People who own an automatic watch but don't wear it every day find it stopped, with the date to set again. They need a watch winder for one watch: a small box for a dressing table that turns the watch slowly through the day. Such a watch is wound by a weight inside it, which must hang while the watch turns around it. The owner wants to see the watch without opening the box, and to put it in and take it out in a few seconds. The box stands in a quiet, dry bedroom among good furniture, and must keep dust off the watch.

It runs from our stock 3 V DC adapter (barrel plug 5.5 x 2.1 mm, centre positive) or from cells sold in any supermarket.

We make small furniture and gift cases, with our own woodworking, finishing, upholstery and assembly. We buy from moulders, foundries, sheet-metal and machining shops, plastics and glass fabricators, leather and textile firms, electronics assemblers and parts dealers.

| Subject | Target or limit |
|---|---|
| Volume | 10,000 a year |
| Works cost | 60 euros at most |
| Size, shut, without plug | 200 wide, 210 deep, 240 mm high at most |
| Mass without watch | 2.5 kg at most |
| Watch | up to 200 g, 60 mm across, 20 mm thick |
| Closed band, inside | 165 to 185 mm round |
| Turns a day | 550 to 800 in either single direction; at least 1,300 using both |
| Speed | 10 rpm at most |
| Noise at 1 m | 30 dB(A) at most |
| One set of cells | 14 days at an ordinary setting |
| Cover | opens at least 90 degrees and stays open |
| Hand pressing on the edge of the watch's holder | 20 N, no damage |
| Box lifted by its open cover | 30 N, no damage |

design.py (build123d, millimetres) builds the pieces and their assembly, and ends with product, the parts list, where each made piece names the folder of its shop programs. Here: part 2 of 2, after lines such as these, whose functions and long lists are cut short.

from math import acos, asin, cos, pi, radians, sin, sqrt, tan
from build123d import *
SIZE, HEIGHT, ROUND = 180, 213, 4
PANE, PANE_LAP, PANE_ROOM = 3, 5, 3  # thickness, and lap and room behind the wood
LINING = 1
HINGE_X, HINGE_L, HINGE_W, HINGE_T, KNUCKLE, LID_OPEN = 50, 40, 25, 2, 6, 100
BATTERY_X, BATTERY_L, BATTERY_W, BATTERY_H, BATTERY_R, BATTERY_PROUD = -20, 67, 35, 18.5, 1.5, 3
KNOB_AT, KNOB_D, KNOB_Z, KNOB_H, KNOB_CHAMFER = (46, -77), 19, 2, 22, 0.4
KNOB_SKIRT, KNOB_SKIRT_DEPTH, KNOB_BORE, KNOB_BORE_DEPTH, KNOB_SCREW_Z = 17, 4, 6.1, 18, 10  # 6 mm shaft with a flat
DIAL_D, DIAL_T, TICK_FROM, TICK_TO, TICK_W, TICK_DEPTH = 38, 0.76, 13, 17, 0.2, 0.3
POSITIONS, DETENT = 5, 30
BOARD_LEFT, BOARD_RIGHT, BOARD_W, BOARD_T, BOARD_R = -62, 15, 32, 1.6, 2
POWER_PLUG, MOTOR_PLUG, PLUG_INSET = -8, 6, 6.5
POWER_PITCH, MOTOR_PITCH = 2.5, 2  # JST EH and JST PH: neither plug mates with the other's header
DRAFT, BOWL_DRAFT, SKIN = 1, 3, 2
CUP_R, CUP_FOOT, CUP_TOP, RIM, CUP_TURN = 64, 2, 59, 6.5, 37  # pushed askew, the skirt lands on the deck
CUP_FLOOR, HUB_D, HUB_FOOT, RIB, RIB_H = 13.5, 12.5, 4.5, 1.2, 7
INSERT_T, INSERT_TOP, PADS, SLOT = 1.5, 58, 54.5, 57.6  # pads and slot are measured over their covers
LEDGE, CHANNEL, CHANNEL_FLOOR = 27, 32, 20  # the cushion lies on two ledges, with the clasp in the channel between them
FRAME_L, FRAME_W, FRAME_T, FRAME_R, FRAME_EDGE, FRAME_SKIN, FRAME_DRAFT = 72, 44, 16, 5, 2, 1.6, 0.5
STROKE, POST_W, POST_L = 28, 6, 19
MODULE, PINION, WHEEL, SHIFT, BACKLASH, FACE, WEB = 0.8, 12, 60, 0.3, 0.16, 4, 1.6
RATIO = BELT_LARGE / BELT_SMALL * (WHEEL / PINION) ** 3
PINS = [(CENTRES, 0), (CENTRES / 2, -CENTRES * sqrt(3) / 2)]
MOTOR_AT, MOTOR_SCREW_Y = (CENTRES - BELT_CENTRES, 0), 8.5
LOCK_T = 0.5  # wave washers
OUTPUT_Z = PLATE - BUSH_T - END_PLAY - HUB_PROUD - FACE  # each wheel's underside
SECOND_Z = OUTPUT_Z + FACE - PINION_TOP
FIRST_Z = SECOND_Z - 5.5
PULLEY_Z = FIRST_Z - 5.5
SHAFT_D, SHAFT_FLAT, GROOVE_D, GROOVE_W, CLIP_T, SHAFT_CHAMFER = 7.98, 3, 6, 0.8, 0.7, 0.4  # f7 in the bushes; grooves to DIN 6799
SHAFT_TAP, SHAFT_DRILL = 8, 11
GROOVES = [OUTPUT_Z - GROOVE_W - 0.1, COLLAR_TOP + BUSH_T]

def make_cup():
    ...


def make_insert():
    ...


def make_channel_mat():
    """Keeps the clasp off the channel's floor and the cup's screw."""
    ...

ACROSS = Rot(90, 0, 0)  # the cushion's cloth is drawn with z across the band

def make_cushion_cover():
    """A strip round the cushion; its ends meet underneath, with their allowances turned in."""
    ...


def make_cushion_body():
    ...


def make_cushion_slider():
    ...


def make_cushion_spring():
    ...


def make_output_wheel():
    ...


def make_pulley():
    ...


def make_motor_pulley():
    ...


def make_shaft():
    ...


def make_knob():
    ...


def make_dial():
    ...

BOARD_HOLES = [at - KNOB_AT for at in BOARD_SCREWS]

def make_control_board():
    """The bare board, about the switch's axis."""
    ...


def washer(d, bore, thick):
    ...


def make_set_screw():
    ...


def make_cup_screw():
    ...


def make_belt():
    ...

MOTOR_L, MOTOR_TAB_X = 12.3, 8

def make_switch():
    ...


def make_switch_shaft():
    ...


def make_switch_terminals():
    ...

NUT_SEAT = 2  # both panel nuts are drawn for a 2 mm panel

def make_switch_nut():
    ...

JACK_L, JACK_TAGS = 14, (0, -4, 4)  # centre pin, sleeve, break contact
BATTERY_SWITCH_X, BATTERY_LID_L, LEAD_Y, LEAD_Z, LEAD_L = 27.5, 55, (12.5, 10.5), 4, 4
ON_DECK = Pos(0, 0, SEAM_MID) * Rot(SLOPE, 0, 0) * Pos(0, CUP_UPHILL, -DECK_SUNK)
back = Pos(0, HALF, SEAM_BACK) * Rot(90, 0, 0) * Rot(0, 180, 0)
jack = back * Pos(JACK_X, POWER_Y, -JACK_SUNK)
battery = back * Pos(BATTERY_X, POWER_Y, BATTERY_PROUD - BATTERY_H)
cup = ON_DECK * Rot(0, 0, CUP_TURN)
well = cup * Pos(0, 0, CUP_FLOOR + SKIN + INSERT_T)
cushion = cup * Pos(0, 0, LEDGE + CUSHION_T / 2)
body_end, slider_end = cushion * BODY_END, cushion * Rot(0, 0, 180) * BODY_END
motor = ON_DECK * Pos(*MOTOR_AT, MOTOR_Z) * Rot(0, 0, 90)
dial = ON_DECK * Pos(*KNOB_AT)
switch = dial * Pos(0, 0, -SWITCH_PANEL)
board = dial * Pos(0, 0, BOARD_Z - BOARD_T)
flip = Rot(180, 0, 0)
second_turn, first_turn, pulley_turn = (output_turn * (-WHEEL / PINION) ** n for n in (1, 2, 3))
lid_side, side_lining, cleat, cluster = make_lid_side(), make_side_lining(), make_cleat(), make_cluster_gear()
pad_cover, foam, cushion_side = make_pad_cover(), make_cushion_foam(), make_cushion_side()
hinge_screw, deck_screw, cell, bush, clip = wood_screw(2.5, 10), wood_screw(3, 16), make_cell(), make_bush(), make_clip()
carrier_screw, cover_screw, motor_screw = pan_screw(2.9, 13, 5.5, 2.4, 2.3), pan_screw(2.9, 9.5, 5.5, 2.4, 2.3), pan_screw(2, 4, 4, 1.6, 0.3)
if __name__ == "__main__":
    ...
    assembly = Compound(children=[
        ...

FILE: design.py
        *[motor * Pos(x, 0, SKIN) * washer(5, 2.2, LOCK_T) for x in (-MOTOR_SCREW_Y, MOTOR_SCREW_Y)],  # Motor lock washer
        *[motor * Pos(x, 0, SKIN + LOCK_T) * motor_screw for x in (-MOTOR_SCREW_Y, MOTOR_SCREW_Y)],  # Motor screw
        ON_DECK * Pos(*MOTOR_AT, PULLEY_Z) * make_motor_pulley(),  # Motor pulley-1
        ON_DECK * Pos(*MOTOR_AT, PULLEY_Z + FACE / 2) * make_belt(),  # Belt-1
        ON_DECK * Pos(*PINS[0], PULLEY_Z) * Rot(0, 0, pulley_turn) * make_pulley(),  # Pulley-1
        ON_DECK * Pos(*PINS[1], FIRST_Z) * Rot(0, 0, first_turn) * cluster,  # First gear-1
        ON_DECK * Pos(*PINS[0], SECOND_Z) * Rot(0, 0, second_turn) * cluster,  # Second gear-1
        cup * Pos(0, 0, OUTPUT_Z) * make_output_wheel(),  # Output wheel-1
        cup * make_shaft(),  # Shaft-1
        *[cup * Pos(0, 0, z) * clip for z in (GROOVES[0] + GROOVE_W - CLIP_T, GROOVES[1])],  # Clip
        cup * make_cup(),  # Cup-1
        cup * make_insert(),  # Insert-1
        well * washer(7, 3.2, 0.5),  # Cup washer-1
        well * Pos(0, 0, 0.5) * washer(7, 3.2, LOCK_T),  # Cup lock washer-1
        well * Pos(0, 0, 0.5 + LOCK_T) * make_cup_screw(),  # Cup screw-1
        cup * Pos(0, 0, CHANNEL_FLOOR) * make_channel_mat(),  # Channel mat-1
        *[cup * Rot(0, 0, turn) * Pos(0, 0, PADS - LINING) * pad_cover for turn in (0, 180)],  # Pad cover
        body_end * make_cushion_body(),  # Cushion body-1
        slider_end * make_cushion_slider(),  # Cushion slider-1
        body_end * Pos(0, 0, FRAME_SKIN) * make_cushion_spring(),  # Cushion spring-1
        *[cushion * at * foam for at in (Location(), flip)],  # Cushion foam
        cushion * ACROSS * make_cushion_cover(),  # Cushion cover-1
        *[cushion * at * ACROSS * cushion_side for at in (flip, Location())],  # Cushion side
        switch * make_switch(),  # Mode switch-1
        switch * make_switch_shaft(),  # Mode switch shaft-1
        switch * make_switch_terminals(),  # Mode switch terminals-1
        dial * Pos(0, 0, DIAL_T - NUT_SEAT) * make_switch_nut(),  # Mode switch nut-1
        board * make_control_board(),  # Control board-1
        *[board * Pos(at) * flip * cover_screw for at in BOARD_HOLES],  # Board screw
        dial * make_dial(),  # Dial-1
        dial * Pos(0, 0, KNOB_Z) * make_knob(),  # Knob-1
        dial * Pos(0, 1.5 + 6, KNOB_Z + KNOB_SCREW_Z) * Rot(-90, 0, 0) * make_set_screw(),  # Knob screw-1
    ])

    def point(place, *at):
        return list((place * Pos(*at)).position)

    def way(place, *along):
        return list((place * Pos(*along)).position - place.position)

    def copies(name, count, first=1):
        return [f"{name}-{k}" for k in range(first, first + count)]

    def made(material, finish, name):
        return {"folder": name.lower().replace(" ", "_"), "material": material, "finish": finish}

    def unit(name, material, finish, grams, **more):
        return {"bought": name, "material": material, "finish": finish, "grams": grams, **more}

    def thread(male, d, pitch, start, end):
        return {"male": male, "d": d, "pitch": pitch, "from": start, "to": end}

    def put(names, side=None, travel=40, **more):
        step = {"put": [n if n[0] == "@" or n[-1].isdigit() else n + "-1" for n in ([names] if isinstance(names, str) else names)], **more}
        return {**step, "from": side, "travel": travel} if side else step

    def lead(finish, *through):
        return {"d": 1.2, "finish": finish + " plastic", "through": [["base", point(place, *at), way(place, *along)] for place, at, along in through]}

    def turning(name, at):
        return {"name": name, "type": "hinge", "on": "base", "moves": name, "at": point(ON_DECK, *at), "axis": up}

    up, down, above, below, behind = way(ON_DECK, 0, 0, 1), way(ON_DECK, 0, 0, -1), [0, 0, 1], [0, 0, -1], [0, 1, 0]
    to_body, to_slider = way(cup, 1, 0, 0), way(cup, -1, 0, 0)
    left, right = way(cup, 0, 1, 0), way(cup, 0, -1, 0)
    veneer, tan_felt, tan_cloth = "cherry", "#d39a62 felt", "#dba26a fabric"
    # The hinges hold the lid from about 45 degrees up and brake it below; stiffer ones would bring the push that opens it nearer to the 5 N that tips the case
    hinge_name = "surface friction hinge 40 x 50, 0.2 N m, brass, nickel plated, stops at 100 degrees"
    motor_name = "small brushed DC motor 300, 3 V, 3500 rpm"
    switch_name = "rotary switch, 5 positions, 2 poles, M10 bush, board pins"
    jack_name = "DC barrel socket, panel 5.5 x 2.1, M12, 24 V 1 A"
    battery_name = "battery case for 2 AA cells, 3 V, with sliding lid, switch and leads"
    base_walls, lid_walls = ["Base front-1", "Base back-1", "Base left-1", "Base right-1"], ["Lid front-1", "Lid back-1", "Lid side-1", "Lid side-2"]
    insert_cloth = [*copies("Pad cover", 2), "Channel mat-1"]
    plug_x, tag_z = BOARD_LEFT + PLUG_INSET, -JACK_L - 4

    product = {
        "name": "Single watch winder",
        "yearly": 10000,
        "pieces": {
            **{n: made("MDF", veneer, n) for n in ("Base front", "Base back", "Base left", "Base right", "Floor", "Lid front", "Lid back", "Lid side", "Lid top", "Deck")},
            **{n: made("felt", tan_felt, n) for n in ("Front lining", "Top lining", "Back lining", "Side lining", "Pad cover", "Channel mat")},
            **{n: made(material, finish, n) for n, material, finish in [
                ("Foot plate", "stainless steel 304", "stainless steel"), ("Floor pad", "rubber EPDM", "black rubber"), ("Cleat", "beech", "beech"), ("Battery seat", "MDF", "MDF"), ("Window", "acrylic", "clear"),
                ("Cup", "ABS", "#5a2418 plastic"), ("Insert", "ABS", "#d39a62 plastic"), ("Carrier", "acetal (POM)", "black plastic"), ("Gearbox cover", "ABS", "grey plastic"),
                ("Motor pulley", "acetal (POM)", "white plastic"), ("Pulley", "PA6", "white plastic"), ("First gear", "acetal (POM)", "white plastic"),
                ("Second gear", "PA6", "white plastic"), ("Output wheel", "acetal (POM)", "white plastic"),
                ("Cushion body", "ABS", "black plastic"), ("Cushion slider", "ABS", "black plastic"), ("Cushion spring", "stainless steel 304", "stainless steel"),
                ("Cushion foam", "foam", "grey foam"),  # soft open-cell polyether, 4 kPa at 40 % squeeze
                ("Cushion cover", "fabric", tan_cloth), ("Cushion side", "fabric", tan_cloth),
                ("Dial", "aluminium 5052-H32", "aluminium"), ("Control board", "FR4", "green")]},
            "Shaft": {**made("free-cutting steel 11SMnPb30", "steel", "Shaft"), "threads": [thread(False, 3, 0.5, [0, 0, CUP_FLOOR], [0, 0, CUP_FLOOR - SHAFT_TAP])]},
            "Knob": {**made("aluminium 6061-T6", "aluminium", "Knob"), "threads": [thread(False, 3, 0.5, [0, KNOB_D / 2, KNOB_SCREW_Z], [0, KNOB_BORE / 2, KNOB_SCREW_Z])]},
            **{n: {"bought": size} for n, size in [
                ("Hinge screw", "WOOD 2.5x10"), ("Deck screw", "WOOD 3x16"), ("Carrier screw", "TAPPING 2.9x13"), ("Cover screw", "TAPPING 2.9x9.5"),
                ("Board screw", "TAPPING 2.9x9.5"), ("Motor screw", "ISO7045 M2x4"), ("Cup screw", "ISO7380 M3x10"), ("Cup washer", "ISO7089 M3"), ("Knob screw", "ISO4026 M3x6"),
                ("Motor lock washer", "DIN137 M2"), ("Cup lock washer", "DIN137 M3"), ("Gear pin", "ISO2338 3x30"), ("Clip", "DIN6799 6"), ("Cell", "CELL AA")]},
            "Hinge box leaf": unit(hinge_name, "brass", "nickel", 27),
            "Hinge lid leaf": unit(hinge_name, "brass", "nickel", 21),
            "Bush": unit("flanged sintered bush 8 x 12 x 8, flange 16 x 2", "sintered bronze SINT-A50, oil-soaked", "bronze", 4.5),
            "Belt": unit("round drive belt 1.2 mm, endless, 150 long, 60 Shore A", "rubber EPDM", "black rubber", 0.2, flexible=True),
            "Motor": unit(motor_name, "steel", "zinc steel", 21.6, threads=[thread(False, 2, 0.4, [x, 0, 0], [x, 0, -3]) for x in (-MOTOR_SCREW_Y, MOTOR_SCREW_Y)]),
            "Motor shaft": unit(motor_name, "steel", "steel", 0.24),
            "Mode switch": unit(switch_name, "pa6", "black plastic", 8.5, threads=[thread(True, 10, 0.75, [0, 0, 0.5], [0, 0, 8])]),
            "Mode switch shaft": unit(switch_name, "pa6", "white plastic", 0.8),
            "Mode switch terminals": unit(switch_name, "brass", "tinned", 0.33),
            "Mode switch nut": unit(switch_name, "brass", "nickel", 2.1, threads=[thread(False, 10, 0.75, [0, 0, 2], [0, 0, 4.4])]),
            "Power socket": unit(jack_name, "pa6, glass-filled", "black plastic", 2, threads=[thread(True, 12, 1, [0, 0, -JACK_L], [0, 0, 0])]),
            "Power socket contacts": unit(jack_name, "brass, nickel-plated", "nickel", 0.4),

            "Power socket nut": unit(jack_name, "brass, nickel-plated", "nickel", 2.1, threads=[thread(False, 12, 1, [0, 0, -6.3], [0, 0, -2])]),
            "Battery case": unit(battery_name, "ABS", "black plastic", 17.4),
            "Battery lid": unit(battery_name, "ABS", "black plastic", 4),
            "Battery switch": unit(battery_name, "ABS", "grey plastic", 0.1),
            "Battery contacts": unit(battery_name, "spring steel, nickel plated", "nickel", 0.5, flexible=True),
        },
        "bodies": {
            "base": ["Floor-1"],
            "lid": [*lid_walls, "Lid top-1", "Window-1", "Front lining-1", "Top lining-1", "Back lining-1", *copies("Side lining", 2), *copies("Hinge lid leaf", 2), *copies("Hinge screw", 4, 5)],
            "motor": ["Motor shaft-1", "Motor pulley-1"],
            "pulley": ["Pulley-1"],
            "first": ["First gear-1"],
            "second": ["Second gear-1"],
            "cup": ["Shaft-1", "Output wheel-1", *copies("Clip", 2), "Cup-1", "Insert-1", "Cup washer-1", "Cup lock washer-1", "Cup screw-1", *insert_cloth],
            "cushion": ["Cushion body-1", "Cushion spring-1", *copies("Cushion foam", 2), "Cushion cover-1", *copies("Cushion side", 2)],
            "slider": ["Cushion slider-1"],
            "knob": ["Knob-1", "Knob screw-1", "Mode switch shaft-1"],
            "battery lid": ["Battery lid-1"],
            "battery switch": ["Battery switch-1"],
        },
        "joins": [
            *[[a, b, "glue"] for walls in (base_walls, lid_walls) for a in walls[:2] for b in walls[2:]],
            *[[a, "Floor-1", "glue"] for a in (*base_walls, "Foot plate-1")],
            ["Floor pad-1", "Foot plate-1", "glue"],
            *[[a, "Lid top-1", "glue"] for a in (*lid_walls, "Window-1", "Top lining-1")],  # clear neutral-cure silicone fills the room round the pane's edge and bend: it holds it and keeps dust out
            *[[a, b, "glue"] for a, b in [
                ("Cleat-1", "Base left-1"), ("Cleat-2", "Base right-1"), ("Battery seat-1", "Base back-1"), ("Battery case-1", "Battery seat-1"), ("Window-1", "Lid front-1"),
                ("Front lining-1", "Lid front-1"), ("Back lining-1", "Lid back-1"), ("Side lining-1", "Lid side-1"), ("Side lining-2", "Lid side-2"),
                ("Cushion foam-1", "Cushion body-1"), ("Cushion foam-2", "Cushion body-1"), ("Cushion cover-1", "Cushion foam-1")]],
            *[[a, "Insert-1", "glue"] for a in insert_cloth],  # self-adhesive; the mat peels off for the screw
            *[[a, "Cushion cover-1", "sew"] for a in copies("Cushion side", 2)],
            *[[a, "Carrier-1", "press"] for a in copies("Bush", 2)],  # on crush ribs; flange and clips also trap them
            *[[a, "Gearbox cover-1", "press"] for a in copies("Gear pin", 2)],  # a light fit that only stands them up; the blind holes hold them
            ["Motor pulley-1", "Motor shaft-1", "press"],
            ["Mode switch terminals-1", "Control board-1", "solder"],  # after both board screws are tight
            ["Cushion slider-1", "Cushion body-1", "snap"],  # the hooks snap into their slots, and then slide in them
        ],

        "joints": [
            {"name": "lid", "type": "hinge", "on": "base", "moves": "lid", "at": point(back, 0, 0, KNUCKLE / 2), "axis": [-1, 0, 0], "range": [0, LID_OPEN],
             "holds_by": ["Hinge lid leaf-1", "Hinge box leaf-1"]},
            turning("motor", MOTOR_AT), turning("pulley", PINS[0]), turning("first", PINS[1]), turning("second", PINS[0]), turning("cup", (0, 0)),
            {**turning("knob", KNOB_AT), "axis": down, "range": [0, DETENT * (POSITIONS - 1)], "holds_by": ["Mode switch shaft-1", "Mode switch-1"]},
            {"name": "cushion", "type": "slide", "on": "cup", "moves": "cushion", "at": point(cushion, 0, 0), "axis": up, "range": [0, 45], "comes_out": True,
             "after": {"lid": LID_OPEN}, "holds_by": ["Cushion side-1", "Pad cover-1"]},
            {"name": "slider", "type": "slide", "on": "cushion", "moves": "slider", "at": point(cushion, 0, 0), "axis": to_body, "range": [0, STROKE]},
            {"name": "battery lid", "type": "slide", "on": "base", "moves": "battery lid", "at": point(battery, 0, 0, BATTERY_H), "axis": way(battery, -1, 0, 0), "range": [0, BATTERY_L], "comes_out": True},
            {"name": "battery switch", "type": "slide", "on": "base", "moves": "battery switch", "at": point(battery, BATTERY_SWITCH_X, 0, BATTERY_H), "axis": way(battery, 0, 1, 0), "range": [0, 3],
             "holds_by": ["Battery switch-1", "Battery case-1"]},
        ],
        "stops": [
            {"joint": "lid", "at": 0, "between": ["Lid front-1", "Base front-1"]},
            {"joint": "lid", "at": LID_OPEN, "between": ["Hinge lid leaf-1", "Hinge box leaf-1"]},
            *[{"joint": "slider", "at": at, "between": ["Cushion slider-1", "Cushion body-1"]} for at in (0, STROKE)],
        ],
        "couples": [
            {"follows": "pulley", "drive": "motor", "between": ["Pulley-1", "Motor pulley-1"], "belt": "Belt-1"},
            *[{"follows": follows, "drive": drive, "ratio": -PINION / WHEEL, "between": pair} for follows, drive, pair in [
                ("first", "pulley", ["First gear-1", "Pulley-1"]), ("second", "first", ["Second gear-1", "First gear-1"]), ("cup", "second", ["Output wheel-1", "Second gear-1"])]],
        ],
        # Pinched by its ends, the cushion shortens by the slider's stroke: coil and foam are squeezed together, at about 9 N, and the cloth gathers on the foam
        "springs": [{"copy": "Cushion spring-1", "from": ["cushion", point(body_end, 0, 0, FRAME_SKIN)], "to": ["slider", point(slider_end, 0, 0, FRAME_SKIN)]},
                    *[{"copy": half, "from": ["cushion", point(body_end, side * FRAME_R, 0)], "to": ["slider", point(slider_end, side * FRAME_R, 0)]}
                      for half, side in zip(copies("Cushion foam", 2), (1, -1))]],
        "cables": [  # soldered at motor and socket, plugged in at the board; the two plugs and the 3 V mains adapter are left out
            *[lead(colour, (board, (plug_x, MOTOR_PLUG + pin_y, BOARD_T + 1), (-1, 0, 0)), (board, (BOARD_LEFT - 8, MOTOR_PLUG + pin_y, BOARD_T + 1), (-1, 0, 0)),
                   (ON_DECK, (-30 - pin_y, -58, -48), (0, 1, -1)), (motor, (tab, 0, -MOTOR_L - 2), (0, 0, 1)))
              for colour, pin_y, tab in (("red", MOTOR_PITCH, -MOTOR_TAB_X), ("blue", 0, MOTOR_TAB_X))],
            *[lead(colour, (board, (plug_x, POWER_PLUG + pin_y, BOARD_T + 1), (-1, 0, 0)), (board, (BOARD_LEFT - 12, POWER_PLUG + pin_y, BOARD_T + 1), (-1, 0, 0)),
                   (Location(), (-42 + pin_y, -10, 24), (0, 1, 0)), (jack, (0, tag, tag_z), (0, 0, 1)))
              for colour, pin_y, tag in (("red", 0, JACK_TAGS[0]), ("black", POWER_PITCH, JACK_TAGS[1]))],
            *[lead(colour, (battery, (BATTERY_L / 2 + LEAD_L, y, LEAD_Z), (0, 0, -1)), (jack, (-1, tag, tag_z), (1, 0, 0)))
              for colour, y, tag in (("black", LEAD_Y[0], JACK_TAGS[2]), ("red", LEAD_Y[1], JACK_TAGS[0]))],
        ],
        "order": [
            put("Floor"), put("Base left", [-1, 0, 0]), put("Base right", [1, 0, 0]), put("Base front", [0, -1, 0]), put("Base back", behind),
            put("Cleat-1", path=[[5, 0, 0], [0, 0, 150]]), put("Cleat-2", path=[[-5, 0, 0], [0, 0, 150]]), put("Battery seat", [0, -1, 0], 20), put("Foot plate", below), put("Floor pad", below),
            put(["Power socket", "Power socket contacts"], behind), put("Power socket nut", [0, -1, 0], 20),
            put(["Battery case", "Battery contacts", "Battery switch"], behind),
            put(copies("Cell", 2), behind), put("Battery lid", way(battery, -1, 0, 0), 110),
            {"group": "gears", "steps": [
                put("Gearbox cover"), put(copies("Gear pin", 2), up), put(["Motor", "Motor shaft"], down), put(copies("Motor lock washer", 2), up), put(copies("Motor screw", 2), up),
                put("Motor pulley", up), put("Pulley", up),
                put("Belt", in_place="wound"),  # it is endless, and is stretched over the pulleys' rims
                put("First gear", up), put("Second gear", up)]},  # teeth and pins get silicone grease
            {"group": "deck", "steps": [
                put("Carrier"), put("Bush-1", up), put("Bush-2", down), put("Shaft", up, 50), put("Clip-2", to_body, 70), put("Output wheel", down), put("Clip-1", path=[way(cup, 9, 0, 0), way(cup, 0, 0, -20)]),
                put("@gears", down), put(copies("Cover screw", 3), down), put("Deck", up), put(copies("Carrier screw", 3), up),
                put(["Mode switch", "Mode switch shaft", "Mode switch terminals"], down), put("Dial", up), put("Mode switch nut", up), put("Control board", down), put(copies("Board screw", 2), down),
                put("Knob", up), put("Knob screw", way(ON_DECK, 0, 1, 0), 15),
                put("Cup", up), put("Insert", up), put("Cup washer", up), put("Cup lock washer", up), put("Cup screw", up, 50),
                put("Channel mat", up, 50), put(copies("Pad cover", 2), up)]},
            put("@deck", above, 160), put(copies("Deck screw", 4), up, 70),
            {"group": "cushion", "steps": [
                put("Cushion body"), put("Cushion spring", to_slider, 70), put("Cushion slider", to_slider, 60), put("Cushion foam-1", up), put("Cushion foam-2", down),
                # cover and sides are sewn together inside out and turned; the pad goes in by the open seam underneath
                put("Cushion side-1", left), put("Cushion cover", right, 70), put("Cushion side-2", right)]},
            put("@cushion", up, 50),
            {"group": "lid", "steps": [
                put("Lid top"), put(copies("Lid side", 2), below), put("Lid front", [0, -1, 0]), put("Lid back", behind), put("Window", path=[[0, PANE, -PANE], [0, 1, 0], [0, 0, -160]]),
                put("Side lining-1", path=[[3, 0, 0], [0, 0, -160]]), put("Side lining-2", path=[[-3, 0, 0], [0, 0, -160]]),
                put("Back lining", below, 70), put("Top lining", below, 160), put("Front lining", below, 160)]},
            put("@lid", above, 150),
            put(["Hinge box leaf-1", "Hinge lid leaf-1"], behind), put(["Hinge box leaf-2", "Hinge lid leaf-2"], behind), put(copies("Hinge screw", 8), behind),
        ],
        "show": [
            {"move": {"lid": LID_OPEN}, "seconds": 1},
            {"move": {"knob": DETENT}, "seconds": 0.5},
            {"move": {"lid": 0}, "seconds": 1},
            {"move": {"motor": 360 * RATIO}, "seconds": 4, "steady": True},
        ],
        "carries": [{"on": ["Cushion cover-1"], "newtons": 2}],  # a 200 g watch
        "spec": {"size": [SIZE, None, HEIGHT], "volts": 3, "watts": 0.3,
                 "work": [{"drive": "motor", "by": "motor", "out": "cup", "newtons": 40, "rated": 0.5}],  # both in N mm
                 "loads": [{"joint": "lid", "newtons": 30}, {"on": "Cup-1", "newtons": 20, "way": down, "at": point(cup, CUP_R - RIM / 2, 0, CUP_TOP)}]},
        "tolerances": {"Motor pulley": {"features": [{"at": [0, 0, FACE / 2], "size": "H7"}]}},
    }
